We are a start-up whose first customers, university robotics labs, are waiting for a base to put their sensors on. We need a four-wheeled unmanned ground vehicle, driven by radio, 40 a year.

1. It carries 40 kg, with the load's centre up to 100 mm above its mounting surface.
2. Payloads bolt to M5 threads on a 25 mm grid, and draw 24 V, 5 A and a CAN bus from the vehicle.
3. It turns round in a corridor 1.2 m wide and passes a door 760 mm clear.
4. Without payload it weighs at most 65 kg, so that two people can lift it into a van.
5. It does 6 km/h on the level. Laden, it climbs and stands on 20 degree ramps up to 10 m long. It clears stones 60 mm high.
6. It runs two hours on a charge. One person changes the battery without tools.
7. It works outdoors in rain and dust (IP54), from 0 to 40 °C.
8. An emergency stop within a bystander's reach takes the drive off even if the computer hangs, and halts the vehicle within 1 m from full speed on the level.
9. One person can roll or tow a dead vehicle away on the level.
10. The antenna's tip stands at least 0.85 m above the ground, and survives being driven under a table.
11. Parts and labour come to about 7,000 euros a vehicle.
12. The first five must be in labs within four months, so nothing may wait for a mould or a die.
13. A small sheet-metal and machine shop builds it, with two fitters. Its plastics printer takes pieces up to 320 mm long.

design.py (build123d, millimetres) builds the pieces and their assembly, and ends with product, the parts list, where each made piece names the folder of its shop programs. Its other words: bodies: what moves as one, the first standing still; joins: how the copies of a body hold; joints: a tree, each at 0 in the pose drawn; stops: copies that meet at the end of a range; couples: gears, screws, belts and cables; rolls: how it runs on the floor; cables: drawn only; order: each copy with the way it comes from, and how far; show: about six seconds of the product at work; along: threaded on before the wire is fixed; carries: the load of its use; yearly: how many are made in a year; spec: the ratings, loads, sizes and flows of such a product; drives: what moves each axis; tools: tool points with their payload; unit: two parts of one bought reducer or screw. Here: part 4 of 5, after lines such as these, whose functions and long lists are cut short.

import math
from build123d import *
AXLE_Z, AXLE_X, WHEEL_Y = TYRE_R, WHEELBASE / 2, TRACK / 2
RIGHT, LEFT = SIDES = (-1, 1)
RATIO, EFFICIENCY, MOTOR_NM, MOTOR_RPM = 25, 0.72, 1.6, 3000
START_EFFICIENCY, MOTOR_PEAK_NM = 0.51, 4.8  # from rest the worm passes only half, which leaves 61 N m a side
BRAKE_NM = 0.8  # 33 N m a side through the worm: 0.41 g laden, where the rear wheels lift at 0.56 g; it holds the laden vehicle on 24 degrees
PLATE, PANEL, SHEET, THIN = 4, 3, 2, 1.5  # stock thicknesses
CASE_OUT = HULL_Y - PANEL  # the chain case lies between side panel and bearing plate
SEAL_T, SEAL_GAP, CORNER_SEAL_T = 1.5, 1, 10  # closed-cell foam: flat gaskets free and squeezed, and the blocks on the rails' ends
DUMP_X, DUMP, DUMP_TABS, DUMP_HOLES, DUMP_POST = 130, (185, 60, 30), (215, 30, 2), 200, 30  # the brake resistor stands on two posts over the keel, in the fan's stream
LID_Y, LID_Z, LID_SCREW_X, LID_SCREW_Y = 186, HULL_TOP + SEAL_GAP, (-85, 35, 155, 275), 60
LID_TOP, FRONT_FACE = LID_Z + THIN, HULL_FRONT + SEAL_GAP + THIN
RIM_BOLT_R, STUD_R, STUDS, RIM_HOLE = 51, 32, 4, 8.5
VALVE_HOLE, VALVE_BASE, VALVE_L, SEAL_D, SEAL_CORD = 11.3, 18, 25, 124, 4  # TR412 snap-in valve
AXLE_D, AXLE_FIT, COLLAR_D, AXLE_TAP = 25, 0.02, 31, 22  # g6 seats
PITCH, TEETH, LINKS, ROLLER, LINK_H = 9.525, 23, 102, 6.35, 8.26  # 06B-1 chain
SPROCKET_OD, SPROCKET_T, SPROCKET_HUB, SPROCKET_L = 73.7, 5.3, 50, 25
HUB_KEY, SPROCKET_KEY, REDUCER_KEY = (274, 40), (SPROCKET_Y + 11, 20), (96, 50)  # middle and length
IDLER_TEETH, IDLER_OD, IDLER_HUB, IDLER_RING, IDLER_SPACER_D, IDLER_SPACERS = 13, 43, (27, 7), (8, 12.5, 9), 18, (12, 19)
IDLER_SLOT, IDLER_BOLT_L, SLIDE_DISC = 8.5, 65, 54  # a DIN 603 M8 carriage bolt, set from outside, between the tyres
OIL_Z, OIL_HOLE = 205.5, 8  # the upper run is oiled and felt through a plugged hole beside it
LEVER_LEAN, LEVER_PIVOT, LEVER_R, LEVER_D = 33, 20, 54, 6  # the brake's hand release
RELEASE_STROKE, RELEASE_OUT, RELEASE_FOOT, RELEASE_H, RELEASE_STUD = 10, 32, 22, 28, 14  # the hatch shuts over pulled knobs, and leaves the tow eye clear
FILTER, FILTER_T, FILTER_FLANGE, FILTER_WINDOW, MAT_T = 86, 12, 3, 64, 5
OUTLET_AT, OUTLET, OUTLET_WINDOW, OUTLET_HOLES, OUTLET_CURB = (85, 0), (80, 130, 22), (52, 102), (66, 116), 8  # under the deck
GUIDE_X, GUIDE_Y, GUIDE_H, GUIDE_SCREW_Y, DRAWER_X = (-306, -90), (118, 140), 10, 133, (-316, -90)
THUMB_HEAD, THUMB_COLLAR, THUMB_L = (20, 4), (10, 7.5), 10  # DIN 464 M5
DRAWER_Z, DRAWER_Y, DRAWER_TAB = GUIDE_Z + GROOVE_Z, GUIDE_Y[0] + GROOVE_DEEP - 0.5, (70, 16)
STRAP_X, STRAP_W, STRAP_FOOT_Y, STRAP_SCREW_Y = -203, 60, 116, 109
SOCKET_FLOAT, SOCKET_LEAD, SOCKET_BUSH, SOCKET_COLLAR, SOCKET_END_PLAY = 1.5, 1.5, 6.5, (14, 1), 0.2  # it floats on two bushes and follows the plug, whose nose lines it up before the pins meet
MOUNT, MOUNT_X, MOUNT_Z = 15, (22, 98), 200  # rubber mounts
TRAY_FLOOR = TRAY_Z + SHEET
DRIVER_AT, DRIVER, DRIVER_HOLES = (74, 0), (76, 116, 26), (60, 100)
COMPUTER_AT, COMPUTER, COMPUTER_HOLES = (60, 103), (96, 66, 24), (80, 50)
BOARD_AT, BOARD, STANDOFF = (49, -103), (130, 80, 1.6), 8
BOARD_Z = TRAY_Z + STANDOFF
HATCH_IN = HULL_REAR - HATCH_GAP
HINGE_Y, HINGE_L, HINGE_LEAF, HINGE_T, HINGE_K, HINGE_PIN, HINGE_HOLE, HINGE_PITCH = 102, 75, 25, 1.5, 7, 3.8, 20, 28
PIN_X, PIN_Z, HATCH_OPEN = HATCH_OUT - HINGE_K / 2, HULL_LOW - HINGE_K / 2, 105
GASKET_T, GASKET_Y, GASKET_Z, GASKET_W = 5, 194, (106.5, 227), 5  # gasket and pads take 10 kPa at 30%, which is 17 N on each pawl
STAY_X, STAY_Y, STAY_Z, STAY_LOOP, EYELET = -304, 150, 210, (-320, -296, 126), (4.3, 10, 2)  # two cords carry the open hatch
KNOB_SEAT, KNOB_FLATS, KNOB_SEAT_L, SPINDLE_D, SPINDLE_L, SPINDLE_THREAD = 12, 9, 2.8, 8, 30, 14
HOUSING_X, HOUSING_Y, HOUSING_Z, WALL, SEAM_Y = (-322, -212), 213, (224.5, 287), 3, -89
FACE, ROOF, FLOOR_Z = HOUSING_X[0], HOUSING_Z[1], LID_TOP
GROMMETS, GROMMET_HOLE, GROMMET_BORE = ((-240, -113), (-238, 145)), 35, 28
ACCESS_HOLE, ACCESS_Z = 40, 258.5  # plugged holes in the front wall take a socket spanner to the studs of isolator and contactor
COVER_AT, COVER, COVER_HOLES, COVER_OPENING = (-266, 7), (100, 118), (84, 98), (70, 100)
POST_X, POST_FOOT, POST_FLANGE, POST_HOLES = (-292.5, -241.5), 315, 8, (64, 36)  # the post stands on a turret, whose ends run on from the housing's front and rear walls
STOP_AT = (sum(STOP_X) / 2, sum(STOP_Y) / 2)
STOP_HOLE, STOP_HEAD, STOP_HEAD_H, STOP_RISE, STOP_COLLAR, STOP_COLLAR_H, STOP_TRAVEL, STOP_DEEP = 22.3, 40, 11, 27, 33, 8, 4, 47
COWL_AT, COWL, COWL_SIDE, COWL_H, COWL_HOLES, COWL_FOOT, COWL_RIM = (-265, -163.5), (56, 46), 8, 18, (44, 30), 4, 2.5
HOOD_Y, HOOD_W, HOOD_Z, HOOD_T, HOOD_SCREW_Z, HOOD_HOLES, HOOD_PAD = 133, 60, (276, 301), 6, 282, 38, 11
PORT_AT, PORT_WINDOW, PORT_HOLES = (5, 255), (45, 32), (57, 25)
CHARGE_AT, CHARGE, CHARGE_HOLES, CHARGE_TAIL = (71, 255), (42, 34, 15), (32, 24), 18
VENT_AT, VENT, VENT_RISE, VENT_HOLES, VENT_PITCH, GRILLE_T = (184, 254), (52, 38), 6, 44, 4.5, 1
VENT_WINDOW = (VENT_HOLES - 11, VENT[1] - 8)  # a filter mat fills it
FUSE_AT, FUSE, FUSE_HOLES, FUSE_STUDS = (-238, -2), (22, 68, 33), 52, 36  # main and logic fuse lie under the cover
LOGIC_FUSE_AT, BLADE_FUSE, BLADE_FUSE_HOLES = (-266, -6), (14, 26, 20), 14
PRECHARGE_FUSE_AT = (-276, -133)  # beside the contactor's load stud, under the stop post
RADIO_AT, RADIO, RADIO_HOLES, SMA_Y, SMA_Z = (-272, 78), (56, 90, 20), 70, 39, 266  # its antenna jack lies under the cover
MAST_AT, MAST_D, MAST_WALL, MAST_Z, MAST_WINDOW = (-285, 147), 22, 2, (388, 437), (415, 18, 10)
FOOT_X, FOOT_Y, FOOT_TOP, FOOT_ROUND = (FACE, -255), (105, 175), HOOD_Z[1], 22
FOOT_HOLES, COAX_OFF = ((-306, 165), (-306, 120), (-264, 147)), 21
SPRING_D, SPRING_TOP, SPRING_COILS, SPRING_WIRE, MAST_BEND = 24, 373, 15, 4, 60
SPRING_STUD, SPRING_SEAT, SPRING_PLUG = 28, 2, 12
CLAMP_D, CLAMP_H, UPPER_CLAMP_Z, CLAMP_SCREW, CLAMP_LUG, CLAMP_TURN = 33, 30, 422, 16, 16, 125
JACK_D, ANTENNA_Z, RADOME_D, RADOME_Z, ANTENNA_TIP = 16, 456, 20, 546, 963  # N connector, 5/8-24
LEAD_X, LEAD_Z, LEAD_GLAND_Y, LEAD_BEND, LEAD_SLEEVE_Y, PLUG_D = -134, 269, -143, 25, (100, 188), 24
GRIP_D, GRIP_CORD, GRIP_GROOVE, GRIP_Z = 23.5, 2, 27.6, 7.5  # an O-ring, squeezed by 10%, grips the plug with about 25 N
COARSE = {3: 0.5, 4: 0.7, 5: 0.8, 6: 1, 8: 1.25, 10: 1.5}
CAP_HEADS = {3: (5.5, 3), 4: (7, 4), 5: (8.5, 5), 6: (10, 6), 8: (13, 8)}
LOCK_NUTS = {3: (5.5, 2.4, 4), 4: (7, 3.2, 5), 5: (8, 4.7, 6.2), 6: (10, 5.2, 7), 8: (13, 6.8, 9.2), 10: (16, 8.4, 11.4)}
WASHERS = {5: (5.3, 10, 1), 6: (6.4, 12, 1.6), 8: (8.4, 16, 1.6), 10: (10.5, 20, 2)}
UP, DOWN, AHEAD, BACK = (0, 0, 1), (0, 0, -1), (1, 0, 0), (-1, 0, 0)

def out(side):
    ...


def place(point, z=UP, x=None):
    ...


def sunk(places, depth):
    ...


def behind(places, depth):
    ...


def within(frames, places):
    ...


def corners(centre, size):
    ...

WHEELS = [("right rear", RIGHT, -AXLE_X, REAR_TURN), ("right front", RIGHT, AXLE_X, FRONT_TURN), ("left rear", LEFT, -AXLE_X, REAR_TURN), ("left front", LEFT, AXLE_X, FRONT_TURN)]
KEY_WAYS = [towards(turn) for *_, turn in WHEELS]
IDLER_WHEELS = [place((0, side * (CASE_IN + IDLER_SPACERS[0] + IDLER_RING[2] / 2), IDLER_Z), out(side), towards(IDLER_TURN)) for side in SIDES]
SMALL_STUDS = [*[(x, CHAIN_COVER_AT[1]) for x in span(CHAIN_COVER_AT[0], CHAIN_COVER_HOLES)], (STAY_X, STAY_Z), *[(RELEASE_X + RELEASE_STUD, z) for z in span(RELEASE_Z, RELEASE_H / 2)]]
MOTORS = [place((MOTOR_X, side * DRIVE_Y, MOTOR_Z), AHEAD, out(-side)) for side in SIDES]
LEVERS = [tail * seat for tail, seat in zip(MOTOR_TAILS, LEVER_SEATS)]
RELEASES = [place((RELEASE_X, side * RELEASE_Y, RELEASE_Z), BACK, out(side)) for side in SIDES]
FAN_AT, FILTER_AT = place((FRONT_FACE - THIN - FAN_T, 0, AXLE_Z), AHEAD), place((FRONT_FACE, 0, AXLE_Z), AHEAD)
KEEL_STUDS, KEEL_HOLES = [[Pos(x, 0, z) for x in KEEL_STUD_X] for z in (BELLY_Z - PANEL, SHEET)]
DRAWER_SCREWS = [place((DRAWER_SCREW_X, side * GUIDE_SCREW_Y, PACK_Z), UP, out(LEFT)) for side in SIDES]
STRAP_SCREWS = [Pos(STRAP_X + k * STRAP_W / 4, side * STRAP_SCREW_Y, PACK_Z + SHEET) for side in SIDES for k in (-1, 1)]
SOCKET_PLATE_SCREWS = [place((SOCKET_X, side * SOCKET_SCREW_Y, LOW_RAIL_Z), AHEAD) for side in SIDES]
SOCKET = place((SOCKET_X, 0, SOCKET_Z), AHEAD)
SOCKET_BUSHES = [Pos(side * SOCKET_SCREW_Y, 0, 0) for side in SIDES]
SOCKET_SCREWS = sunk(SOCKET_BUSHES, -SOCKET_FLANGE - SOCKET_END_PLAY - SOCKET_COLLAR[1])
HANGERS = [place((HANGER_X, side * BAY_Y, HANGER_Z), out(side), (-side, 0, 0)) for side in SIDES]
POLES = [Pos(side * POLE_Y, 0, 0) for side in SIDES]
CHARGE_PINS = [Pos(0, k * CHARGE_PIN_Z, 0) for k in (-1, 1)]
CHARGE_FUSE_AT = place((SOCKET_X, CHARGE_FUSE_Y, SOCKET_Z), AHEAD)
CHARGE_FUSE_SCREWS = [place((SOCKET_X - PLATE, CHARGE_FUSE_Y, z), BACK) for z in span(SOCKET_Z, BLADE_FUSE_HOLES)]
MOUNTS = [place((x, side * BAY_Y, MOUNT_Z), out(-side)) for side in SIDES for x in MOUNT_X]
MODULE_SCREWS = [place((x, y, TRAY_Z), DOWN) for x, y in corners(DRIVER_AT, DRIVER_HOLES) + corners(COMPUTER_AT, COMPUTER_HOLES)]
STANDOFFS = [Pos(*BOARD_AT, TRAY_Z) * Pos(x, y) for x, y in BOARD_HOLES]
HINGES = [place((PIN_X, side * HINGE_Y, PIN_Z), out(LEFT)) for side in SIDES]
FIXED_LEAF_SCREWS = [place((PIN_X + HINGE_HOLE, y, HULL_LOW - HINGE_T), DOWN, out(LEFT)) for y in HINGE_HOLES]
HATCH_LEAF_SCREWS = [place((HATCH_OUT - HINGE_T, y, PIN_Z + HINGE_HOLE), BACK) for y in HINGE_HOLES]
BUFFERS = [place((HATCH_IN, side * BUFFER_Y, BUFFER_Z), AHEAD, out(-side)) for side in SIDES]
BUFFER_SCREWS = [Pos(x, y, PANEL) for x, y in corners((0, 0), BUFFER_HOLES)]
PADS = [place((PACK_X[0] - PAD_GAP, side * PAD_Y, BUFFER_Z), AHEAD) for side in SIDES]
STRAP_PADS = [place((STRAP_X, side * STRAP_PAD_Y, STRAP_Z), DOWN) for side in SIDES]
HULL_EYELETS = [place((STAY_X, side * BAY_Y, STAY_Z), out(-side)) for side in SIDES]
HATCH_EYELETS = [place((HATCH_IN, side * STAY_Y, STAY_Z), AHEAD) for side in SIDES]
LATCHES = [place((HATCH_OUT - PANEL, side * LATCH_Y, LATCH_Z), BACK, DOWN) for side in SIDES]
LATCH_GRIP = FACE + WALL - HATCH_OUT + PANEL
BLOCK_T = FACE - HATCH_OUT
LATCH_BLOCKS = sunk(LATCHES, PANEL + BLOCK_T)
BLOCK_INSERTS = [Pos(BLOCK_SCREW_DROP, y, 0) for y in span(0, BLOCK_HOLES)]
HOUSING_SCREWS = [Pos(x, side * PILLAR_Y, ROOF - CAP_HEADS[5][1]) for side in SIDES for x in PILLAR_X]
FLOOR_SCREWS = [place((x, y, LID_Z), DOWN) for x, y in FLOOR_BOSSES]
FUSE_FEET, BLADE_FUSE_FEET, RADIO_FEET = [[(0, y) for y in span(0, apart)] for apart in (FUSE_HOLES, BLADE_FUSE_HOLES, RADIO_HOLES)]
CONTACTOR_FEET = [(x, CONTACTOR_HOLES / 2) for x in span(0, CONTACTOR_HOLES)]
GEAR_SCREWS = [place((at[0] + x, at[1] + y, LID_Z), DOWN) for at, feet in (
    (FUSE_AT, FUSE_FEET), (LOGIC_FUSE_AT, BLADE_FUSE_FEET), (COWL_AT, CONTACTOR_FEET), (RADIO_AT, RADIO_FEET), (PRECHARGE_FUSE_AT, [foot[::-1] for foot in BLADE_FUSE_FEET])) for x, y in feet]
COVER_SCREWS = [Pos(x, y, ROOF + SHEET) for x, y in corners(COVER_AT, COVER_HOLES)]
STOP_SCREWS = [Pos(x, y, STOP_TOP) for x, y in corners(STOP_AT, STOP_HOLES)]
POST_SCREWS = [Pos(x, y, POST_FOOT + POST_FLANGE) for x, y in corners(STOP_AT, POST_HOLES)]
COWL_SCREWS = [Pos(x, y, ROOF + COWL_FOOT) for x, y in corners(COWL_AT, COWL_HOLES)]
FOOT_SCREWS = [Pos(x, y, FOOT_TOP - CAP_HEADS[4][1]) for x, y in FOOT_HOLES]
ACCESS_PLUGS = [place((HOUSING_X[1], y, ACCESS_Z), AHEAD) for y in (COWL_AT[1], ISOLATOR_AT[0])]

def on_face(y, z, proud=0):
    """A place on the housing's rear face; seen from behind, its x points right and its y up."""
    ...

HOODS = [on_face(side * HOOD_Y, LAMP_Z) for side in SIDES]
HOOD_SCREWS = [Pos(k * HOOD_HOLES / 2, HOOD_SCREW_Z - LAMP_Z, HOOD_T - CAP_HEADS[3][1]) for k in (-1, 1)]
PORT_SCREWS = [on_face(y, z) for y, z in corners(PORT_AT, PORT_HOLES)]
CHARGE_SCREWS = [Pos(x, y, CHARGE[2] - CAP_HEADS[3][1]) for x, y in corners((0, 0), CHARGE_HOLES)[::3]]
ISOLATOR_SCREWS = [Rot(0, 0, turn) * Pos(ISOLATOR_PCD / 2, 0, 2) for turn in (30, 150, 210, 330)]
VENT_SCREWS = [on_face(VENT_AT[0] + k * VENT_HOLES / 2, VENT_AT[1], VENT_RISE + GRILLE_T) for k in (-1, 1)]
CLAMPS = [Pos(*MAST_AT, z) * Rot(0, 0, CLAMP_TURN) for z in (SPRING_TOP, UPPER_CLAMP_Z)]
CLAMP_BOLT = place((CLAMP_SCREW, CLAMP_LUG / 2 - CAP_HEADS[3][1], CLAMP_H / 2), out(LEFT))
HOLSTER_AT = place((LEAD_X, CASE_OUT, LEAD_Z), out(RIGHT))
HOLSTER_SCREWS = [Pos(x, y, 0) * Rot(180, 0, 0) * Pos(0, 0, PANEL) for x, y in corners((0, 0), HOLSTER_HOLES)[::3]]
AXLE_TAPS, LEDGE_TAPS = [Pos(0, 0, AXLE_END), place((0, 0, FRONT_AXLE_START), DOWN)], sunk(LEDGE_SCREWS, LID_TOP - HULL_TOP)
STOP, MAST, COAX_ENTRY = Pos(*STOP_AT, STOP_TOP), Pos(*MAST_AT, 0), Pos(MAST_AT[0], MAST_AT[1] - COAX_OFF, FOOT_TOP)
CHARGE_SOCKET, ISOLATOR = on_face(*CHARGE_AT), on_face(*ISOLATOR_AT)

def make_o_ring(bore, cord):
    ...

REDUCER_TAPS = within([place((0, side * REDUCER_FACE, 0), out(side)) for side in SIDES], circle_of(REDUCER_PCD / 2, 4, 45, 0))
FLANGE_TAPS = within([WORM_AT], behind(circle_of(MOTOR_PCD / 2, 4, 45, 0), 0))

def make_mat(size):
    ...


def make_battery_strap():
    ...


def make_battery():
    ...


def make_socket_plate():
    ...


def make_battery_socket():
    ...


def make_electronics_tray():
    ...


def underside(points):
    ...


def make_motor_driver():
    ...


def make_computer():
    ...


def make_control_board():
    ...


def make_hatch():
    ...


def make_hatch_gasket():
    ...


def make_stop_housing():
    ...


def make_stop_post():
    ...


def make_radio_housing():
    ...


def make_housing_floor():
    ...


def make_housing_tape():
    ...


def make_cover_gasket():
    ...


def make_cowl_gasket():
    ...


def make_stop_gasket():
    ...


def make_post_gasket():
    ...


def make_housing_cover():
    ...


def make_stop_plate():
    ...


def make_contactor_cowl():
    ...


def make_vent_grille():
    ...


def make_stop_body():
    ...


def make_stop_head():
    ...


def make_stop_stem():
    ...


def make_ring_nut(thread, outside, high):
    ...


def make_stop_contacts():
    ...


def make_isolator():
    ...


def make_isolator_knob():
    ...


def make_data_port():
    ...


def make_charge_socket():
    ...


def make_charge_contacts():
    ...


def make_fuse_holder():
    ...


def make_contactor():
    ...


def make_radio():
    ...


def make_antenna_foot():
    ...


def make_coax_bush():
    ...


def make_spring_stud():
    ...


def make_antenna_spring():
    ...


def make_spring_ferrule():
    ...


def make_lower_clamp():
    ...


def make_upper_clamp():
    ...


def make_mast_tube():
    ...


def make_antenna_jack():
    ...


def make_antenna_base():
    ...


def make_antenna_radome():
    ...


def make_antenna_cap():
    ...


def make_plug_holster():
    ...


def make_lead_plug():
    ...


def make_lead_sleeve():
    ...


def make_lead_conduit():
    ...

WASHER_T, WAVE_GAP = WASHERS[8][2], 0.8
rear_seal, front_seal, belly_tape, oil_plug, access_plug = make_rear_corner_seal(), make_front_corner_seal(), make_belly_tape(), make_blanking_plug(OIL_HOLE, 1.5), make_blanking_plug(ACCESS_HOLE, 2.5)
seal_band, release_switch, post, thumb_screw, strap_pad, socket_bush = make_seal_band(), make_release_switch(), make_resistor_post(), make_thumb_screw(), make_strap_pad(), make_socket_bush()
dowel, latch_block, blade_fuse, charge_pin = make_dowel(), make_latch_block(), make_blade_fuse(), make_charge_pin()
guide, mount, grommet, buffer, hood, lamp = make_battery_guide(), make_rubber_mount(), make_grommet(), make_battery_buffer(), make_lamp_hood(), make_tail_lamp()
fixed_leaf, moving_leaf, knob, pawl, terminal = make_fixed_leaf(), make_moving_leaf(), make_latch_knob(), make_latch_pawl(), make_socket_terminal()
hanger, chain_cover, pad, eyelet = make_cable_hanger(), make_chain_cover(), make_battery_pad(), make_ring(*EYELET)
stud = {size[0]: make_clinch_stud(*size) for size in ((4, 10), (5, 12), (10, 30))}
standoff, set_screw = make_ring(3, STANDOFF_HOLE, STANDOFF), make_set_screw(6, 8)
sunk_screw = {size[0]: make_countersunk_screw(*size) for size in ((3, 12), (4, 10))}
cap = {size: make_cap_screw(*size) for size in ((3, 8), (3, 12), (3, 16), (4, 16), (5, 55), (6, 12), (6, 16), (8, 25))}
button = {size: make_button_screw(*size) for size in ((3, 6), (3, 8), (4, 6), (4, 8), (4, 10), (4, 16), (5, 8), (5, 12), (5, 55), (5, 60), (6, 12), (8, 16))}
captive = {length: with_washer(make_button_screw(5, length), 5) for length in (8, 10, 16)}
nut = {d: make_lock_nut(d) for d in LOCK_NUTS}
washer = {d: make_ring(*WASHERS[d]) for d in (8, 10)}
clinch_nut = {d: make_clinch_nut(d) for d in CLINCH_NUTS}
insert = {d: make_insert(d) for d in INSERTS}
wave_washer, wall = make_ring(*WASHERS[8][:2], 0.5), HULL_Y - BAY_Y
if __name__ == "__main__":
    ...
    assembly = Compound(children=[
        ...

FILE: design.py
        Location() * make_battery(),  # Battery-1
        Location() * make_battery_strap(),  # Battery strap-1
        *[p * button[4, 6] for p in STRAP_SCREWS],  # Strap screw
        *[p * clinch_nut[4] for p in behind(STRAP_SCREWS, 2 * SHEET)],  # Strap nut
        *[p * strap_pad for p in STRAP_PADS],  # Strap pad
        *[p * pad for p in PADS],  # Battery pad
        Location() * make_socket_plate(),  # Socket plate-1
        *[p * captive[10] for p in SOCKET_PLATE_SCREWS],  # Socket plate screw
        SOCKET * make_battery_socket(),  # Battery socket-1
        *[SOCKET * p * terminal for p in POLES],  # Socket terminal
        *[SOCKET * p * charge_pin for p in CHARGE_PINS],  # Charge pin
        *[SOCKET * p * socket_bush for p in SOCKET_BUSHES],  # Socket bush
        *[SOCKET * p * button[4, 10] for p in SOCKET_SCREWS],  # Socket screw
        CHARGE_FUSE_AT * blade_fuse,  # Charge fuse-1
        *[p * sunk_screw[4] for p in CHARGE_FUSE_SCREWS],  # Charge fuse screw

        *[p * mount for p in MOUNTS],  # Rubber mount
        *[p * nut[4] for p in behind(MOUNTS, PANEL)],  # Mount nut
        *[p * button[4, 6] for p in sunk(MOUNTS, -MOUNT - SHEET)],  # Mount screw
        *[p * hanger for p in HANGERS],  # Cable hanger
        *[p * insert[4] for p in HANGERS],  # Hanger insert
        *[p * button[4, 10] for p in sunk(HANGERS, -PANEL)],  # Hanger screw
        Location() * make_electronics_tray(),  # Electronics tray-1
        Pos(*DRIVER_AT, TRAY_FLOOR) * make_motor_driver(),  # Motor driver-1
        Pos(*COMPUTER_AT, TRAY_FLOOR) * make_computer(),  # Computer-1
        *[p * button[4, 8] for p in MODULE_SCREWS],  # Module screw
        *[p * standoff for p in STANDOFFS],  # Standoff
        Pos(*BOARD_AT, BOARD_Z) * make_control_board(),  # Control board-1
        *[p * cap[3, 8] for p in sunk(STANDOFFS, -STANDOFF - BOARD[2])],  # Board screw

        Location() * make_hatch(),  # Hatch-1
        place((HATCH_IN, 0, sum(GASKET_Z) / 2), AHEAD) * make_hatch_gasket(),  # Hatch gasket-1
        *[p * buffer for p in BUFFERS],  # Battery buffer
        *[p * sunk_screw[3] for p in within(BUFFERS, BUFFER_SCREWS)],  # Buffer screw
        *[p * nut[3] for p in behind(within(BUFFERS, BUFFER_SCREWS), 2 * PANEL)],  # Buffer nut
        *[p * fixed_leaf for p in HINGES],  # Fixed leaf
        *[p * moving_leaf for p in HINGES],  # Moving leaf
        *[p * captive[8] for p in FIXED_LEAF_SCREWS],  # Hinge screw
        *[p * captive[8] for p in HATCH_LEAF_SCREWS],  # Hatch screw
        *[p * clinch_nut[5] for p in behind(HATCH_LEAF_SCREWS, HINGE_T + PANEL)],  # Hatch nut
        *[p * eyelet for p in HULL_EYELETS + HATCH_EYELETS],  # Stay eyelet
        *[p * stud[4] for p in sunk(HATCH_EYELETS, PANEL)],  # Stay stud
        *[p * nut[4] for p in sunk(HULL_EYELETS + HATCH_EYELETS, -EYELET[2])],  # Stay nut
        *[p * latch_block for p in LATCH_BLOCKS],  # Latch block
        *[p * cap[3, 12] for p in sunk(within(LATCH_BLOCKS, BLOCK_INSERTS), CAP_HEADS[3][1] + 0.3 - BLOCK_T)],  # Block screw
        *[p * insert[3] for p in within(LATCH_BLOCKS, BLOCK_INSERTS)],  # Block insert
        *[p * knob for p in LATCHES],  # Latch knob
        *[p * pawl for p in LATCHES],  # Latch pawl
        *[p * washer[8] for p in behind(LATCHES, LATCH_GRIP)],  # Latch washer
        *[p * wave_washer for p in behind(LATCHES, LATCH_GRIP + WASHER_T)],  # Latch wave washer
        *[p * nut[8] for p in behind(LATCHES, LATCH_GRIP + WASHER_T + WAVE_GAP)],  # Latch nut

        Location() * make_housing_floor(),  # Housing floor-1
        Location() * make_housing_tape(),  # Housing tape-1
        Location() * make_stop_housing(),  # Stop housing-1
        Location() * make_radio_housing(),  # Radio housing-1
        *[p * access_plug for p in ACCESS_PLUGS],  # Access plug
        *[p * cap[5, 55] for p in HOUSING_SCREWS],  # Housing screw
        *[p * button[4, 6] for p in FLOOR_SCREWS],  # Floor screw
        *[p * insert[4] for p in sunk(FLOOR_SCREWS, THIN)],  # Floor insert
        *[Pos(x, y, FLOOR_Z) * grommet for x, y in GROMMETS],  # Grommet
        Pos(*FUSE_AT, FLOOR_Z) * make_fuse_holder(),  # Main fuse-1
        Pos(*LOGIC_FUSE_AT, FLOOR_Z) * blade_fuse,  # Logic fuse-1
        Pos(*PRECHARGE_FUSE_AT, FLOOR_Z) * Rot(0, 0, 90) * blade_fuse,  # Precharge fuse-1
        Pos(*COWL_AT, FLOOR_Z) * make_contactor(),  # Contactor-1
        Pos(*RADIO_AT, FLOOR_Z) * make_radio(),  # Radio-1
        *[p * button[4, 8] for p in GEAR_SCREWS],  # Unit screw
        Pos(*COVER_AT, ROOF) * make_housing_cover(),  # Housing cover-1
        Pos(*COVER_AT, ROOF - SEAL_GAP) * make_cover_gasket(),  # Cover gasket-1
        *[p * button[4, 6] for p in COVER_SCREWS],  # Cover screw
        *[p * insert[4] for p in sunk(COVER_SCREWS, SHEET) + [Pos(x, y, ROOF) for x, y in FOOT_HOLES]],  # Roof insert
        Pos(*COWL_AT, ROOF) * make_contactor_cowl(),  # Contactor cowl-1
        Pos(*COWL_AT, ROOF - SEAL_GAP) * make_cowl_gasket(),  # Cowl gasket-1
        *[p * cap[3, 8] for p in COWL_SCREWS],  # Cowl screw
        Location() * make_stop_post(),  # Stop post-1
        Pos(*STOP_AT, POST_FOOT - SEAL_T) * make_post_gasket(),  # Post gasket-1
        *[p * button[4, 16] for p in POST_SCREWS],  # Post screw
        *[p * insert[4] for p in sunk(POST_SCREWS, POST_FLANGE + SEAL_GAP)],  # Post insert
        STOP * make_stop_plate(),  # Stop plate-1
        STOP * Pos(0, 0, -PANEL - SEAL_T) * make_stop_gasket(),  # Stop gasket-1
        *[p * button[3, 8] for p in STOP_SCREWS],  # Stop plate screw
        *[p * insert[3] for p in sunk(STOP_SCREWS, PANEL + SEAL_GAP) + sunk(COWL_SCREWS, COWL_FOOT)],  # Top insert
        STOP * make_stop_body(),  # Stop body-1
        STOP * make_stop_stem(),  # Stop stem-1
        STOP * make_stop_head(),  # Stop head-1
        STOP * make_stop_contacts(),  # Stop contacts-1
        behind([STOP], PANEL)[0] * make_ring_nut(22, 29, 6),  # Stop nut-1
        *[p * hood for p in HOODS],  # Lamp hood
        *[p * lamp for p in HOODS],  # Tail lamp
        *[p * cap[3, 8] for p in within(HOODS, HOOD_SCREWS)],  # Hood screw
        *[p * insert[3] for p in sunk(within(HOODS, HOOD_SCREWS), HOOD_T - CAP_HEADS[3][1]) + sunk(VENT_SCREWS, GRILLE_T) + sunk(within([CHARGE_SOCKET], CHARGE_SCREWS), CHARGE[2] - CAP_HEADS[3][1])],  # Face insert
        on_face(*VENT_AT, VENT_RISE) * make_vent_grille(),  # Vent grille-1
        on_face(*VENT_AT, VENT_RISE - MAT_T) * make_mat(VENT_WINDOW),  # Vent mat-1
        *[p * button[3, 6] for p in VENT_SCREWS],  # Grille screw
        ISOLATOR * make_isolator(),  # Isolator-1
        ISOLATOR * make_isolator_knob(),  # Isolator knob-1
        *[ISOLATOR * p * button[3, 6] for p in ISOLATOR_SCREWS],  # Isolator screw
        *[ISOLATOR * p * insert[3] for p in sunk(ISOLATOR_SCREWS, 2)],  # Isolator insert
        on_face(*PORT_AT, -WALL) * make_data_port(),  # Data port-1
        *[p * button[3, 8] for p in PORT_SCREWS],  # Port screw
        CHARGE_SOCKET * make_charge_socket(),  # Charge socket-1
        CHARGE_SOCKET * make_charge_contacts(),  # Charge contacts-1
        *[CHARGE_SOCKET * p * cap[3, 16] for p in CHARGE_SCREWS],  # Charge screw

        Location() * make_antenna_foot(),  # Antenna foot-1
        *[p * cap[4, 16] for p in FOOT_SCREWS],  # Foot screw
        COAX_ENTRY * make_coax_bush(),  # Coax bush-1
        MAST * Pos(0, 0, FOOT_TOP) * make_spring_stud(),  # Spring stud-1
        MAST * Pos(0, 0, FOOT_TOP) * make_antenna_spring(),  # Antenna spring-1
        MAST * Pos(0, 0, SPRING_TOP) * make_spring_ferrule(),  # Spring ferrule-1
        behind([MAST], -ROOF)[0] * washer[10],  # Spring washer-1
        behind([MAST], WASHERS[10][2] - ROOF)[0] * nut[10],  # Spring nut-1
        CLAMPS[0] * make_lower_clamp(),  # Lower clamp-1
        CLAMPS[1] * make_upper_clamp(),  # Upper clamp-1
        *[p * CLAMP_BOLT * cap[3, 12] for p in CLAMPS],  # Clamp screw
        *[p * insert[3] for p in behind(within(CLAMPS, [CLAMP_BOLT]), CLAMP_LUG - CAP_HEADS[3][1])],  # Clamp insert
        MAST * Pos(0, 0, MAST_Z[0]) * make_mast_tube(),  # Mast tube-1
        MAST * Pos(0, 0, UPPER_CLAMP_Z + CLAMP_H) * make_antenna_jack(),  # Antenna jack-1
        MAST * Pos(0, 0, ANTENNA_Z) * make_antenna_base(),  # Antenna base-1
        MAST * Pos(0, 0, RADOME_Z) * make_antenna_radome(),  # Antenna radome-1
        MAST * Pos(0, 0, ANTENNA_TIP) * make_antenna_cap(),  # Antenna cap-1

        HOLSTER_AT * make_plug_holster(),  # Plug holster-1
        HOLSTER_AT * Pos(0, 0, GRIP_Z) * make_o_ring(GRIP_D, GRIP_CORD),  # Holster ring-1
        *[HOLSTER_AT * p * button[4, 10] for p in HOLSTER_SCREWS],  # Holster screw
        *[HOLSTER_AT * p * insert[4] for p in sunk(HOLSTER_SCREWS, PANEL)],  # Holster insert
        HOLSTER_AT * make_lead_plug(),  # Payload plug-1
        HOLSTER_AT * make_lead_sleeve(),  # Payload sleeve-1
        HOLSTER_AT * make_lead_conduit(),  # Payload lead-1
        place((LEAD_X, LEAD_GLAND_Y, LID_Z), DOWN) * make_ring_nut(20, 27, 5),  # Gland nut-1
    ])


# ==== Product
def made(folder, material, finish, **more):
    return {"folder": folder, "material": material, "finish": finish, **more}


def unit(name, material, finish, grams, *threads):
    return {"bought": name, "material": material, "finish": finish, "grams": grams, **({"threads": [t for kind in threads for t in kind]} if threads else {})}


def standard(name, finish="blackened steel"):
    return {"bought": name, "finish": finish}


def thread(places, d, depth, male=False, pitch=None):
    return [{"male": male, "d": d, "pitch": pitch or COARSE[d], "from": list(p.position), "to": list((p * Pos(0, 0, -depth)).position)} for p in places]


def captive_screw(kind, d, length, grams):
    return unit(f"{kind} M{d} x {length} with captive washer, ISO 10644", "steel", "blackened steel", grams, thread(on_axis(0), d, length - WASHERS[d][2], True))


def on_axis(z):
    return [Pos(0, 0, z)]


def copies(name, count, first=1):
    return [f"{name}-{k}" for k in range(first, first + count)]


def share(name, k, each=1):
    """The copies that belong to side or wheel k, counted from 0."""
    return copies(name, each, k * each + 1)


def put(names, way=None, travel=60, **more):
    return {"put": [names] if isinstance(names, str) else names, **({"from": list(way), "travel": travel} if way else {}), **more}


def along(frame, axis=UP):
    return tuple(round(v, 6) for v in (frame * Pos(axis)).position - frame.position)


def against(way):
    return tuple(-v for v in way)


def cable(d, colour, *points):
    """A cable on the frame from point to point, with each corner bent to a little over three diameters."""
    points = [Vector(p) for p in points]
    ways = [(b - a).normalized() for a, b in zip(points, points[1:])]
    stations = [(points[0], ways[0])]
    for corner, before, after in zip(points[1:], ways, ways[1:]):
        leg = 3.1 * d * math.tan(math.radians(before.get_angle(after) / 2))
        stations += [(corner - before * leg, before), (corner + after * leg, after)]
    stations.append((points[-1], ways[-1]))
    return {"d": d, "finish": f"{colour} rubber", "through": [["frame", [round(v, 2) for v in p], [round(v, 4) for v in way]] for p, way in stations]}


SHEET_AL, PLATE_AL, PROFILE_AL, GREY, DARK, ZINC = "aluminium 5052-H32", "aluminium 6061-T6", "aluminium 6063-T6", "#5d6165 paint", "#3a3d40 paint", "zinc steel"
BEARING, REDUCER = "oval flanged bearing unit, UC205 insert in a glass-filled housing with steel sleeves for M10 bolts 99 apart", "hollow-shaft worm reducer size 50, 25:1, bore 25, with lip seals"
GEARMOTOR = f"brushless motor 24 V 500 W 3000 rpm, {MOTOR_NM} Nm at 25 A, peak {MOTOR_PEAK_NM} Nm at 80 A, with {BRAKE_NM} Nm spring brake, hand release with its switch, Hall sensors and encoder"
STOP_BUTTON, SWITCH = "emergency stop button 22 mm, 40 mm head, twist to release, 2 NC", "battery isolator switch 48 V 150 A, rotary, with flange for four M3 screws"
ANTENNA, HINGE, INLET = "glass-fibre collinear antenna 50 ohm, 507 mm, N male", "stainless machine hinge 75 x 50 x 1.5, three holes for M5 in line on each leaf", "panel charging socket, 2 poles, 30 V 15 A"
PACK_SOCKET = f"blind-mate battery socket, 2 poles 100 A and 2 charging pins 20 A, floating by {SOCKET_FLOAT} mm on two bushes"
IDLER = f"idler sprocket 06B-1, {IDLER_TEETH} teeth, hardened, on a sealed ball bearing, bore 8"
RELEASE = f"pull knob with twist lock, stroke {RELEASE_STROKE}, M10 x 1, with 1.5 mm wire"
FAN_UNIT, FAN_FILTER, AIR_OUTLET = "axial fan 80 x 80 x 25, 24 V, 64 m3/h", "louvred fan filter 80 x 80 with mat and gasket, IP54", "roof vent 80 x 130 with mat and gasket, IP54"
FOAM_TAPE, FILTER_MAT = f"self-adhesive foam tape, closed-cell EPDM, {PANEL} x {SEAL_T}", "filter felt, G3"
SPRING_MOUNT = f"antenna spring mount {SPRING_D} x {SPRING_TOP - FOOT_TOP}, wire {SPRING_WIRE}, M10 stud"
PAYLOAD_LEAD = "payload cable 24 V 5 A and CAN, with plug, in-line coupling, boot and M20 gland"
SLOT_6 = unit("hammer nut with spring leaf for profile 20, slot 6, M5, steel", "steel", ZINC, 1.1, thread(on_axis(1.3), 5, 4.4))
SLOT_8 = unit("hammer nut with spring leaf for profile 30, slot 8, M6, steel", "steel", ZINC, 3.3, thread(on_axis(1.6), 6, 5.8))

PIECES = {  # the cut edges of deck, hatch and outer hull plates are broken 0.3 before they are coated
    "Bearing plate": made("bearing_plate", PLATE_AL, "aluminium"),
    "Chain cover": made("chain_cover", SHEET_AL, "aluminium"),
    "Lower rail": made("lower_rail", PROFILE_AL, "aluminium"),
    "Upper rail": made("upper_rail", PROFILE_AL, "aluminium"),
    "Cross rail": made("cross_rail", PROFILE_AL, "aluminium"),
    "Right panel": made("right_panel", SHEET_AL, "#85878a paint"),
    "Left panel": made("left_panel", SHEET_AL, "#85878a paint"),
    "Belly": made("belly", SHEET_AL, DARK),
    "Keel": made("keel", PROFILE_AL, "aluminium"),
    "Ledge": made("ledge", PLATE_AL, "aluminium"),
    "Front panel": made("front_panel", SHEET_AL, GREY),
    "Hull lid": made("hull_lid", SHEET_AL, "#404143 paint"),
    "Tow eye": made("tow_eye", "stainless steel 304", "stainless steel"),
    "Rear axle": made("rear_axle", "alloy steel 42CrMo4", "bright steel"),
    "Front axle": made("front_axle", "alloy steel 42CrMo4", "bright steel"),
    "Axle spacer": made("axle_spacer", PLATE_AL, "aluminium"),
    "Slide disc": made("slide_disc", SHEET_AL, "aluminium"),
    "Release bracket": made("release_bracket", SHEET_AL, "aluminium"),
    "Torque arm": made("torque_arm", SHEET_AL, "aluminium"),
    "Hub": made("hub", "aluminium 7075-T6", "#1e1f21 anodised aluminium"),
    "Hub cap": made("hub_cap", "steel C45", "blackened steel"),
    "Seal band": made("seal_band", PLATE_AL, "aluminium"),
    "Inner rim": made("inner_rim", PLATE_AL, "aluminium"),  # spun soft, then solution treated and aged; the beads seat at 2 bar at most
    "Outer rim": made("outer_rim", PLATE_AL, "aluminium"),
    "Rack rail": made("rack_rail", PROFILE_AL, "#45484b anodised aluminium"),
    "Rack cross rail": made("rack_cross_rail", PROFILE_AL, "#45484b anodised aluminium"),
    "Corner cap": made("corner_cap", PLATE_AL, "#45484b anodised aluminium"),
    "Deck": made("deck", PLATE_AL, "#77787a anodised aluminium"),
    "Battery guide": made("battery_guide", "acetal (POM)", "white plastic"),
    "Battery tray": made("battery_tray", SHEET_AL, "aluminium"),
    "Battery strap": made("battery_strap", SHEET_AL, "aluminium"),
    "Battery pad": made("battery_pad", "foam", "black rubber"),
    "Strap pad": made("strap_pad", "rubber EPDM", "black rubber"),
    "Socket plate": made("socket_plate", PLATE_AL, "aluminium"),
    "Electronics tray": made("electronics_tray", SHEET_AL, "aluminium"),
    "Cable hanger": made("cable_hanger", "PA12", "black plastic"),
    "Control board": made("control_board", "FR4", "green"),
    "Hatch": made("hatch", SHEET_AL, GREY),
    **{name: made(name.lower().replace(" ", "_"), "foam", "black rubber") for name in (  # soft closed-cell EPDM
        "Hatch gasket", "Hull gasket", "Front gasket", "Rear corner seal", "Front corner seal", "Cover gasket", "Cowl gasket", "Stop gasket", "Post gasket")},
    "Battery buffer": made("battery_buffer", "PA12", "black plastic"),
    "Latch knob": made("latch_knob", "stainless steel 303", "stainless steel"),
    "Latch pawl": made("latch_pawl", "stainless steel 304", "stainless steel"),
    "Latch block": made("latch_block", "PA12", GREY),
    "Housing floor": made("housing_floor", SHEET_AL, "#404143 paint"),
    "Stop housing": made("stop_housing", "PA12", GREY),
    "Radio housing": made("radio_housing", "PA12", GREY),
    "Housing cover": made("housing_cover", SHEET_AL, GREY),
    "Contactor cowl": made("contactor_cowl", "PA12", GREY),
    "Stop plate": made("stop_plate", SHEET_AL, GREY),
    "Stop post": made("stop_post", "PA12", GREY),
    "Lamp hood": made("lamp_hood", "PA12", GREY),
    "Vent grille": made("vent_grille", "stainless steel 304", "stainless steel"),
    "Antenna foot": made("antenna_foot", "PA12", GREY),
    "Lower clamp": made("lower_clamp", "PA12", "#a08a6c paint"),
    "Upper clamp": made("upper_clamp", "PA12", "#a08a6c paint"),
    "Mast tube": made("mast_tube", PLATE_AL, "#56626c anodised aluminium"),
    "Plug holster": made("plug_holster", "PA12", "black plastic"),

    "Tyre": unit("pneumatic tyre 13 x 5.00-6, tubeless, knobby, 130 kg at 1.4 bar", "rubber", "#232323 rubber", 1940),
    "Rim seal": standard(f"ORING {SEAL_D}x{SEAL_CORD}", "black rubber"),
    "Holster ring": standard(f"ORING {GRIP_D}x{GRIP_CORD}", "black rubber"),
    "Valve": unit("snap-in tyre valve TR412 with cap, for an 11.3 mm hole", "rubber", "black rubber", 8),
    "Bearing housing": unit(BEARING, "PA6-GF30", "black plastic", 120),
    "Bearing outer ring": unit(BEARING, "bearing steel 100Cr6 with rubber seals", "bright steel", 105),
    "Bearing inner ring": unit(BEARING, "bearing steel 100Cr6", "bright steel", 86),
    "V-ring": unit("V-ring seal VA-35", "rubber NBR", "black rubber", 3),
    "Sprocket": unit(f"sprocket 06B-1, {TEETH} teeth, hardened, hub 50 x 25, bore 25 with keyway", "steel C45", "blackened steel", 345, thread([place((SPROCKET_HUB / 2, 0, SPROCKET_L / 2), AHEAD)], 6, 9)),
    "Chain": unit(f"roller chain 06B-1, simplex, {LINKS} pitches", "steel", "blackened steel", 390),  # one pitch is a connecting link
    "Idler": unit(IDLER, "steel C45", "blackened steel", 48),
    "Idler ring": unit(IDLER, "bearing steel 100Cr6", "bright steel", 5),
    **{f"{name} spacer": unit(f"round spacer M8 x {length}, bore 8.4, outside {IDLER_SPACER_D}, aluminium", "aluminium", "aluminium", round(0.54 * length, 1)) for name, length in zip(("Inner", "Outer"), IDLER_SPACERS)},
    "Idler bolt": unit(f"carriage bolt M8 x {IDLER_BOLT_L}, DIN 603, class 8.8, zinc plated", "steel", ZINC, 31, thread(on_axis(22 - IDLER_BOLT_L), 8, 22, True)),
    **{name: unit(f"rubber blanking grommet for a {hole} mm hole, 3 mm panel", "rubber NBR", "black rubber", grams) for name, hole, grams in (("Oil plug", OIL_HOLE, 0.4), ("Access plug", ACCESS_HOLE, 4))},
    "Belly tape": unit(FOAM_TAPE, "foam", "black rubber", 0.5),
    "Housing tape": unit(FOAM_TAPE, "foam", "black rubber", 0.3),
    "Fan frame": unit(FAN_UNIT, "PBT-GF30", "black plastic", 43.5),
    "Fan rotor": unit(FAN_UNIT, "PBT-GF30", "dark grey plastic", 30),
    "Fan filter": unit(FAN_FILTER, "ABS", "black plastic", 30),
    "Fan mat": unit(FAN_FILTER, "felt", "grey", 1),
    "Air outlet": unit(AIR_OUTLET, "ABS", "black plastic", 70, thread(underside(corners((0, 0), OUTLET_HOLES)), 4, 8)),
    "Outlet mat": unit(AIR_OUTLET, "felt", "grey", 1),
    "Vent mat": unit(FILTER_MAT, "felt", "black", 0.2),
    "Arm bush": unit("rubber-steel collar bush 10 x 22 x 16", "rubber NR between steel sleeves", "black rubber", 18),
    "Release body": unit(RELEASE, "brass", "nickel", 16, thread(on_axis(0), 10, 10, True, 1)),
    "Release knob": unit(RELEASE, "PA6 on a steel stem", "#e0262c plastic", 14),
    "Reducer case": unit(REDUCER, "aluminium A380", "#2f5d9c paint", 1900, thread(REDUCER_TAPS, 8, 15), thread(FLANGE_TAPS, 6, 12)),
    "Reducer wheel": unit(REDUCER, "bronze on a steel hollow shaft", "bronze", 1150),
    "Reducer worm": unit(REDUCER, "case-hardening steel 16MnCr5", "bright steel", 450),
    "Motor stator": unit(GEARMOTOR, "steel, copper and aluminium", "black paint", 1650),
    "Motor rotor": unit(GEARMOTOR, "steel and magnets", "bright steel", 650),
    "Motor brake": unit(GEARMOTOR, "steel and copper", ZINC, 305),
    "Brake lever": unit(GEARMOTOR, "steel", ZINC, 9),
    "Release switch": unit(GEARMOTOR, "PBT", "black plastic", 3),
    "Motor encoder": unit(GEARMOTOR, "PA6", "black plastic", 50),
    "Corner bracket": unit("die-cast corner bracket 38 x 38 for profile 30", "aluminium A380", "#45484b paint", 30),
    "Battery": unit("LiFePO4 battery pack 25.6 V 25 Ah, 100 A, with protection board (BMS), thermistor, one-way 15 A charge port and blind-mate plug", "cells in an ABS case", "#1f3f6e plastic", 5500),
    "Battery socket": unit(PACK_SOCKET, "PBT-GF30", "black plastic", 25),
    "Socket terminal": unit(PACK_SOCKET, "copper", "silver", 12),
    "Charge pin": unit(PACK_SOCKET, "copper", "silver", 2),
    "Socket bush": unit(PACK_SOCKET, "stainless steel 303", "stainless steel", 1.7),
    "Drawer screw": unit(f"knurled thumb screw M5 x {THUMB_L}, DIN 464, with a locking patch", "steel", ZINC, 16, thread(on_axis(0), 5, THUMB_L, True)),
    "Brake resistor": unit("aluminium-cased brake resistor 1.5 ohm 300 W, 215 x 60 x 30, with thermal switch and leads", "aluminium and ceramic", "aluminium", 520),
    "Resistor post": unit(f"hexagon standoff M5 x {DUMP_POST}, tapped through, steel", "steel", ZINC, 9, thread(on_axis(DUMP_POST), 5, DUMP_POST)),
    "Rubber mount": unit("rubber buffer mount 15 x 15 M4, stud 10 mm and tapped hole", "rubber", "black rubber", 7, thread(on_axis(0), 4, 10, True), thread(on_axis(MOUNT), 4, 5)),
    "Motor driver": unit("dual brushless motor driver 24 V, 2 x 80 A peak, 20 A brake chopper, CAN, logic supply, enable and quick-stop inputs, with heat sink",
                         "aluminium", "#1e1f21 anodised aluminium", 450, thread(underside(corners((0, 0), DRIVER_HOLES)), 4, 8)),
    "Computer": unit("fanless single-board computer 5 V 10 W, cased", "aluminium", "aluminium", 190, thread(underside(corners((0, 0), COMPUTER_HOLES)), 4, 8)),
    "Radio": unit("IP radio modem 12 V 6 W, Ethernet, SMA", "aluminium", "aluminium", 130, thread(underside(RADIO_FEET), 4, 8)),
    "Main fuse": unit("MIDI fuse 80 A 32 V in its holder", "PA6", "black plastic", 60, thread(underside(FUSE_FEET), 4, 8)),
    **{f"{name} fuse": unit(f"ATO blade fuse {amps} A 32 V in its holder", "PA6", "black plastic", 14, thread(underside(BLADE_FUSE_FEET), 4, 8)) for name, amps in (("Logic", 10), ("Charge", 15), ("Precharge", 1))},
    "Contactor": unit("sealed DC contactor 100 A, coil 24 V 5 W", "PA6", "black plastic", 190, thread(underside(CONTACTOR_FEET), 4, 8)),
    "Grommet": unit("rubber grommet for a 35 mm hole, 35 x 28, 1.5 mm panel", "rubber", "black rubber", 4),
    "Coax bush": unit("slit rubber bush for a 10 mm hole, with a wiper lip for a sliding 5 mm cable", "rubber EPDM", "black rubber", 1),
    "Stay eyelet": unit("eyelet for M4, of a 2 mm aramid lanyard", "brass", "nickel", 1),
    "Fixed leaf": unit(HINGE, "stainless steel 304", "stainless steel", 32),
    "Moving leaf": unit(HINGE, "stainless steel 304", "stainless steel", 24),
    "Stop body": unit(STOP_BUTTON, "PA6", "black plastic", 14, thread(on_axis(0), 22, 13, True, 1.5)),
    "Stop stem": unit(STOP_BUTTON, "PA6", "chrome", 4),
    "Stop head": unit(STOP_BUTTON, "PA6", "#e0262c plastic", 9),
    "Stop contacts": unit(STOP_BUTTON, "PA6", "black plastic", 24),
    "Stop nut": unit("ring nut M22 x 1.5", "PA6", "black plastic", 2, thread(on_axis(6), 22, 6, False, 1.5)),
    "Isolator": unit(SWITCH, "PA6", "black plastic", 110),
    "Isolator knob": unit(SWITCH, "PA6", "#1450d2 plastic", 22),
    "Data port": unit("panel port, RJ45, with lead and brass M3 inserts", "ABS", "black plastic", 30, thread([Pos(x, y, 0) for x, y in corners((0, 0), PORT_HOLES)], 3, 5)),
    "Charge socket": unit(INLET, "PA6", "#c9c9c4 plastic", 18),
    "Charge contacts": unit(INLET, "PA6", "#c8282c plastic", 6),
    "Tail lamp": unit("LED tail lamp 12 V 0.5 W, with lead", "PC", "#4a1512 plastic", 4),
    "Spring stud": unit(SPRING_MOUNT, "stainless steel 303", "stainless steel", 40, thread(on_axis(0), 10, SPRING_STUD, True)),
    "Antenna spring": unit(SPRING_MOUNT, "stainless spring steel 301", "stainless steel", 94),
    "Spring ferrule": unit(SPRING_MOUNT, "stainless steel 303", "stainless steel", 64),
    "Antenna jack": unit("N female jack 50 ohm, 5/8-24, on RG-58 cable", "brass", "nickel", 32, thread(on_axis(14), JACK_D, 10, True, 1.058)),
    "Antenna base": unit(ANTENNA, "brass", "nickel", 95, thread(on_axis(11), JACK_D, 11, False, 1.058)),
    "Antenna radome": unit(ANTENNA, "glass fibre", "#4c4d48 plastic", 90),
    "Antenna cap": unit(ANTENNA, "PVC", "#3c3d3a plastic", 3),
    "Payload plug": unit(PAYLOAD_LEAD, "PA6", "black plastic", 25),
    "Payload sleeve": unit(PAYLOAD_LEAD, "PVC", "#e0b410 plastic", 30),
    "Payload lead": unit(PAYLOAD_LEAD, "PA6 and copper", "black plastic", 190, thread([place((0, LID_TOP - LEAD_Z, CASE_OUT - LEAD_GLAND_Y), out(LEFT))], 20, 10, True, 1.5)),
    "Gland nut": unit("gland lock nut M20 x 1.5", "PA6", "black plastic", 2, thread(on_axis(5), 20, 5, False, 1.5)),

    **{f"{name} key": unit(f"parallel key DIN6885 A 8 x 7 x {length}, steel C45", "steel C45", "bright steel", round(0.42 * length))
       for name, (_, length) in (("Hub", HUB_KEY), ("Sprocket", SPROCKET_KEY), ("Reducer", REDUCER_KEY))},
    # Every screw that has no lock nut is set with medium threadlocker
    **{name: captive_screw("button screw", 5, length, round(1.6 + 0.15 * length, 1)) for length, names in {
        8: ("Front screw", "Lid screw", "Apron screw", "Hinge screw", "Hatch screw"), 10: ("Socket plate screw",), 16: ("Guide screw",)}.items() for name in names},
    "Ear screw": captive_screw("hexagon bolt", 6, 12, 6.4), "Rim bolt": captive_screw("hexagon bolt", 8, 20, 15.5),
    "Rim nut": unit("nylon-insert lock nut M8 with captive washer", "steel", "blackened steel", 7.9, thread(on_axis(WASHER_T + LOCK_NUTS[8][1]), 8, LOCK_NUTS[8][1])),
    "Cross slot nut": SLOT_6, "Side slot nut": SLOT_6, "Rack slot nut": SLOT_8, "Bracket slot nut": SLOT_8,
    **{name: standard(size) for size, names in {
        "ISO7380 M3x6": ("Grille screw", "Isolator screw"), "ISO7380 M3x8": ("Stop plate screw", "Port screw"),
        "ISO7380 M4x6": ("Strap screw", "Mount screw", "Floor screw", "Cover screw", "Ledge screw"), "ISO7380 M4x16": ("Fan screw", "Post screw"), "ISO7380 M5x8": ("Belly screw", "Resistor screw"), "ISO7380 M5x12": ("Tow screw",),
        "ISO7380 M4x8": ("Module screw", "Unit screw", "Outlet screw"), "ISO7380 M4x10": ("Socket screw", "Holster screw", "Hanger screw"),
        "ISO7380 M5x55": ("Case bolt",), "ISO7380 M5x60": ("Tie screw",), "ISO7380 M6x12": ("Bracket screw",), "ISO7380 M8x16": ("Corner screw",),
        "ISO4762 M3x8": ("Board screw", "Cowl screw", "Hood screw"), "ISO4762 M3x12": ("Clamp screw", "Block screw"), "ISO4762 M3x16": ("Charge screw",),
        "ISO4762 M4x16": ("Foot screw",), "ISO4762 M5x55": ("Housing screw",), "ISO4762 M6x12": ("Deck screw",), "ISO4762 M6x16": ("Motor screw",), "ISO4762 M8x25": ("Wheel stud",),
        "ISO4017 M8x16": ("Arm bolt",), "ISO10642 M3x12": ("Buffer screw",), "ISO10642 M4x10": ("Charge fuse screw",), "ISO4026 M6x8": ("Sprocket screw",),
        "ISO10511 M3": ("Buffer nut",), "ISO7040 M8": ("Wheel nut",), "DIN137 M8": ("Latch wave washer",)}.items() for name in names},
    **{name: standard(size, ZINC) for size, names in {
        "ISO4017 M10x25": ("Hub screw",), "ISO4017 M10x40": ("Reducer screw",), "ISO10511 M4": ("Mount nut", "Stay nut", "Chain cover nut", "Bracket nut", "Fan nut"), "ISO7040 M5": ("Case nut", "Keel nut"),
        "ISO7040 M8": ("Latch nut", "Idler nut"), "ISO7040 M10": ("Bearing nut", "Arm nut", "Spring nut"), "ISO4035 M10x1": ("Release nut",), "ISO7089 M8": ("Latch washer",), "ISO2338 5x12": ("Dowel",),
        "STUD M4x10": ("Stay stud", "Plate stud"), "STUD M5x12": ("Keel stud",), "STUD M10x30": ("Bearing stud", "Arm stud"),
        "ISO7089 M10": ("Spring washer",), "CLINCH M4": ("Strap nut",), "CLINCH M5": ("Hatch nut",), "STANDOFF M3x8": ("Standoff",)}.items() for name in names},
    **{name: standard("INSERT M3x5", "brass") for name in ("Top insert", "Face insert", "Block insert", "Isolator insert", "Clamp insert")},
    **{name: standard("INSERT M4x6", "brass") for name in ("Floor insert", "Roof insert", "Post insert", "Holster insert", "Hanger insert")},
}
for name, threads in {"Rear axle": thread(AXLE_TAPS[:1], 10, AXLE_TAP), "Front axle": thread(AXLE_TAPS, 10, AXLE_TAP),
                      "Latch knob": thread(on_axis(SPINDLE_THREAD - SPINDLE_L), SPINDLE_D, SPINDLE_THREAD, True)}.items():
    PIECES[name]["threads"] = threads

SIDE_NAMES = ("right", "left")
WHEEL_NAMES = [f"{name} wheel" for name, *_ in WHEELS]


def wheel_body(k):
    side, front = divmod(k, 2)
    singles = ("Tyre", "Inner rim", "Outer rim", "Rim seal", "Seal band", "Valve", "Hub", "Hub key", "Hub cap", "Hub screw", "V-ring", "Axle spacer", "Sprocket", "Sprocket key", "Sprocket screw")
    return [*[c for name in singles for c in share(name, k)], *share("Rim bolt", k, 3), *share("Rim nut", k, 3), *share("Wheel stud", k, STUDS), *share("Wheel nut", k, STUDS),
            *share("Bearing inner ring", k), *share("Bearing inner ring", k + 4),
            *[c for name in (("Front axle", "Reducer wheel", "Reducer key", "Reducer screw") if front else ("Rear axle",)) for c in share(name, side)],
            *(share("Hub cap", len(WHEELS) + side) if front else [])]


BODIES = {
    "frame": ["Cross rail-1"],
    **{name: wheel_body(k) for k, name in enumerate(WHEEL_NAMES)},
    **{f"{name} rotor": share("Motor rotor", k) + share("Reducer worm", k) for k, name in enumerate(SIDE_NAMES)},
    **{f"{name} {body}": share(piece, k) for body, piece in (("idler", "Idler"), ("release", "Release knob"), ("brake lever", "Brake lever"), ("drawer screw", "Drawer screw")) for k, name in enumerate(SIDE_NAMES)},
    "fan": ["Fan rotor-1"],
    **{f"{name} latch": [c for piece in ("Latch knob", "Latch pawl", "Latch wave washer", "Latch nut") for c in share(piece, k)] for k, name in enumerate(SIDE_NAMES)},
    "hatch": ["Hatch-1", "Hatch gasket-1", *copies("Battery buffer", 2), *copies("Buffer screw", 8), *copies("Buffer nut", 8), *copies("Battery pad", 2),
              *copies("Moving leaf", 2), *copies("Hatch screw", 6), *copies("Hatch nut", 6), *copies("Stay stud", 2), *copies("Stay eyelet", 2, 3), *copies("Stay nut", 2, 3)],
    "drawer": ["Battery tray-1", "Battery-1", "Battery strap-1", *copies("Strap pad", 2), *copies("Strap screw", 4), *copies("Strap nut", 4)],
    "stop button": ["Stop head-1", "Stop stem-1"],
    "isolator knob": ["Isolator knob-1"],
    "antenna": ["Spring ferrule-1", "Lower clamp-1", "Upper clamp-1", "Mast tube-1", *copies("Clamp screw", 2), *copies("Clamp insert", 2), "Antenna jack-1", "Antenna base-1", "Antenna radome-1", "Antenna cap-1"],
}

INSERT_HOSTS = (
    (copies("Floor insert", 2) + copies("Top insert", 4, 5) + copies("Post insert", 4) + copies("Face insert", 2) + copies("Block insert", 2), "Stop housing-1"),
    (copies("Top insert", 4), "Stop post-1"),
    (copies("Floor insert", 3, 3) + copies("Roof insert", 7) + copies("Face insert", 6, 3) + copies("Block insert", 2, 3) + copies("Isolator insert", 4), "Radio housing-1"),
    (["Clamp insert-1"], "Lower clamp-1"), (["Clamp insert-2"], "Upper clamp-1"), (copies("Holster insert", 2), "Plug holster-1"),
    (["Hanger insert-1"], "Cable hanger-1"), (["Hanger insert-2"], "Cable hanger-2"))
PANELS = [f"{name.title()} panel-1" for name in SIDE_NAMES]
PLATE_STUDS = [share("Bearing stud", k, 4) + share("Arm stud", k) + share("Plate stud", k, len(SMALL_STUDS)) for k in (0, 1)]
CLINCH_HOSTS = ((copies("Strap nut", 4), "Battery tray-1"), (copies("Standoff", 6), "Electronics tray-1"), (copies("Hatch nut", 6) + copies("Stay stud", 2), "Hatch-1"), (copies("Keel stud", len(KEEL_STUDS)), "Belly-1"),
                *zip(PLATE_STUDS, copies("Bearing plate", 2)), *[(share("Bearing stud", k + 2, 4), panel) for k, panel in enumerate(PANELS)])
SEAL_HOSTS = ((["Hatch gasket-1"], "Hatch-1"), (["Hull gasket-1"], "Upper rail-1"), (["Front gasket-1"], "Front panel-1"), (copies("Belly tape", 2), "Belly-1"), (["Housing tape-1"], "Housing floor-1"),
              (["Cover gasket-1"], "Radio housing-1"), (["Cowl gasket-1"], "Stop housing-1"), (["Stop gasket-1"], "Stop plate-1"), (["Post gasket-1"], "Stop post-1"), (["Vent mat-1"], "Vent grille-1"),
              *[(share("Rear corner seal", k) + share("Front corner seal", k), panel) for k, panel in enumerate(PANELS)])
JOINS = [
    *[[c, host, "press"] for names, host in INSERT_HOSTS for c in names],  # knurled, and melted in with a hot iron
    *[[c, host, "press"] for names, host in CLINCH_HOSTS for c in names],  # the sheet flows into their undercuts
    *[[f"V-ring-{k}", f"Bearing inner ring-{k + 4}", "press"] for k in range(1, 5)],  # stretched on
    *[[f"Seal band-{k}", f"Rim seal-{k}", "press"] for k in range(1, 5)],  # 1 mm tight on the O-ring, and caught between the rim's cones
    *[[f"Valve-{k}", f"Outer rim-{k}", "snap"] for k in range(1, 5)], *[[c, "Housing floor-1", "snap"] for c in copies("Grommet", 2)], ["Coax bush-1", "Antenna foot-1", "press"],
    *[[c, host, "glue"] for names, host in SEAL_HOSTS for c in names],  # self-adhesive. Stop button, port, sockets, lamp hoods, latch blocks, buffers and mast foot are bedded in sealant
    ["Stop housing-1", "Radio housing-1", "glue"],  # the shell is longer than the printer, and its halves are bonded watertight
    *[[plug, host, "snap"] for plug, host in zip(copies("Oil plug", 2) + copies("Access plug", 2), [*PANELS, "Stop housing-1", "Radio housing-1"])],
    *[[c, f"Cross rail-{k + 1}", "press"] for k in range(4) for c in share("Dowel", k, 2)], *[[f"Arm bush-{k}", f"Torque arm-{k}", "press"] for k in (1, 2)],
    *[[f"Battery pad-{k}", f"Battery buffer-{k}", "glue"] for k in (1, 2)], *[[pad, "Battery strap-1", "glue"] for pad in copies("Strap pad", 2)],
    ["Charge contacts-1", "Charge socket-1", "press"],  # as sold
    ["Antenna spring-1", "Spring stud-1", "press"], ["Antenna spring-1", "Spring ferrule-1", "press"],  # its maker screws the end turns tight onto both
    ["Lower clamp-1", "Spring ferrule-1", "clamp"], ["Lower clamp-1", "Mast tube-1", "clamp"], ["Upper clamp-1", "Mast tube-1", "clamp"], ["Upper clamp-1", "Antenna jack-1", "clamp"]]


def hinge(name, at, axis, **more):
    return {"name": name, "type": "hinge", "on": "frame", "moves": name, "at": list(at), "axis": list(axis), **more}


UNLATCHED = {f"{name} latch": 90 for name in SIDE_NAMES}
OPENED = {**UNLATCHED, "hatch": HATCH_OPEN}
UNSCREWED = {f"{name} drawer screw": 360 * math.ceil(THUMB_L / COARSE[5]) for name in SIDE_NAMES}
LEVER_SWING = round(math.degrees(RELEASE_STROKE / (LEVER_R - LEVER_PIVOT)))
JOINTS = [
    *[hinge(name, (x, side * WHEEL_Y, AXLE_Z), out(LEFT)) for name, (_, side, x, _) in zip(WHEEL_NAMES, WHEELS)],
    *[hinge(f"{name} rotor", p.position, AHEAD) for name, p in zip(SIDE_NAMES, MOTORS)],
    *[hinge(f"{name} idler", p.position, out(LEFT)) for name, p in zip(SIDE_NAMES, IDLER_WHEELS)],
    *[{"name": f"{name} release", "type": "slide", "on": "frame", "moves": f"{name} release", "at": list(p.position), "axis": list(BACK), "range": [0, RELEASE_STROKE], "after": OPENED,
       "holds_by": [f"Release knob-{k + 1}", f"Release body-{k + 1}"]} for k, (name, p) in enumerate(zip(SIDE_NAMES, RELEASES))],  # a twist locks it out
    *[hinge(f"{name} brake lever", p.position, along(p, (0, 1, 0)), range=[0, LEVER_SWING]) for name, p in zip(SIDE_NAMES, LEVERS)],
    hinge("fan", FAN_AT.position, AHEAD),
    *[hinge(f"{name} latch", p.position, BACK, holds_by=[f"Latch wave washer-{k + 1}", f"Latch washer-{k + 1}"]) for k, (name, p) in enumerate(zip(SIDE_NAMES, LATCHES))],
    hinge("hatch", (PIN_X, 0, PIN_Z), out(RIGHT), range=[0, HATCH_OPEN], after=UNLATCHED, holds_by=["Latch pawl-1", "Hatch-1"]),  # both pawls hold it
    *[{"name": name, "type": "screw", "on": "frame", "moves": name, "at": list(p.position), "axis": list(UP), "pitch": COARSE[5], "range": [0, turn], "after": OPENED, "comes_out": True}
      for (name, turn), p in zip(UNSCREWED.items(), DRAWER_SCREWS)],
    {"name": "drawer", "type": "slide", "on": "frame", "moves": "drawer", "at": [STRAP_X, 0, DRAWER_Z], "axis": list(BACK), "range": [0, GUIDE_X[1] - GUIDE_X[0]],
     "after": {**OPENED, **UNSCREWED}, "comes_out": True, "holds_by": ["Drawer screw-1", "Battery tray-1"]},
    {"name": "stop button", "type": "slide", "on": "frame", "moves": "stop button", "at": list(STOP.position), "axis": list(DOWN), "range": [0, STOP_TRAVEL], "holds_by": ["Stop stem-1", "Stop body-1"]},  # it latches inside, and a twist frees it
    hinge("isolator knob", ISOLATOR.position, BACK, range=[0, 90], holds_by=["Isolator knob-1", "Isolator-1"]),  # by the switch's own detent
    hinge("antenna", (*MAST_AT, (FOOT_TOP + SPRING_TOP) / 2), out(LEFT), range=[-MAST_BEND, MAST_BEND], flexes="Antenna spring-1"),  # it bends as far to the left too, and 40 degrees to the right, where the stop post stands
]


def bearing_steps(first, way, travel):
    """Two flange units go loose on their studs; their nuts follow once the axles have lined them up."""
    return [put([f"Bearing {part}-{k}" for part in ("housing", "outer ring", "inner ring")], way, travel) for k in (first, first + 1)]


def axle_steps(k):
    side, front = divmod(k, 2)
    inward = out(-SIDES[side])
    return [put(share("Front axle" if front else "Rear axle", side)), put(share("Sprocket key", k), KEY_WAYS[k], 20), put(share("Sprocket", k), inward, 200),
            put(share("Sprocket screw", k), KEY_WAYS[k], 20), put(share("Axle spacer", k), inward, 200)]
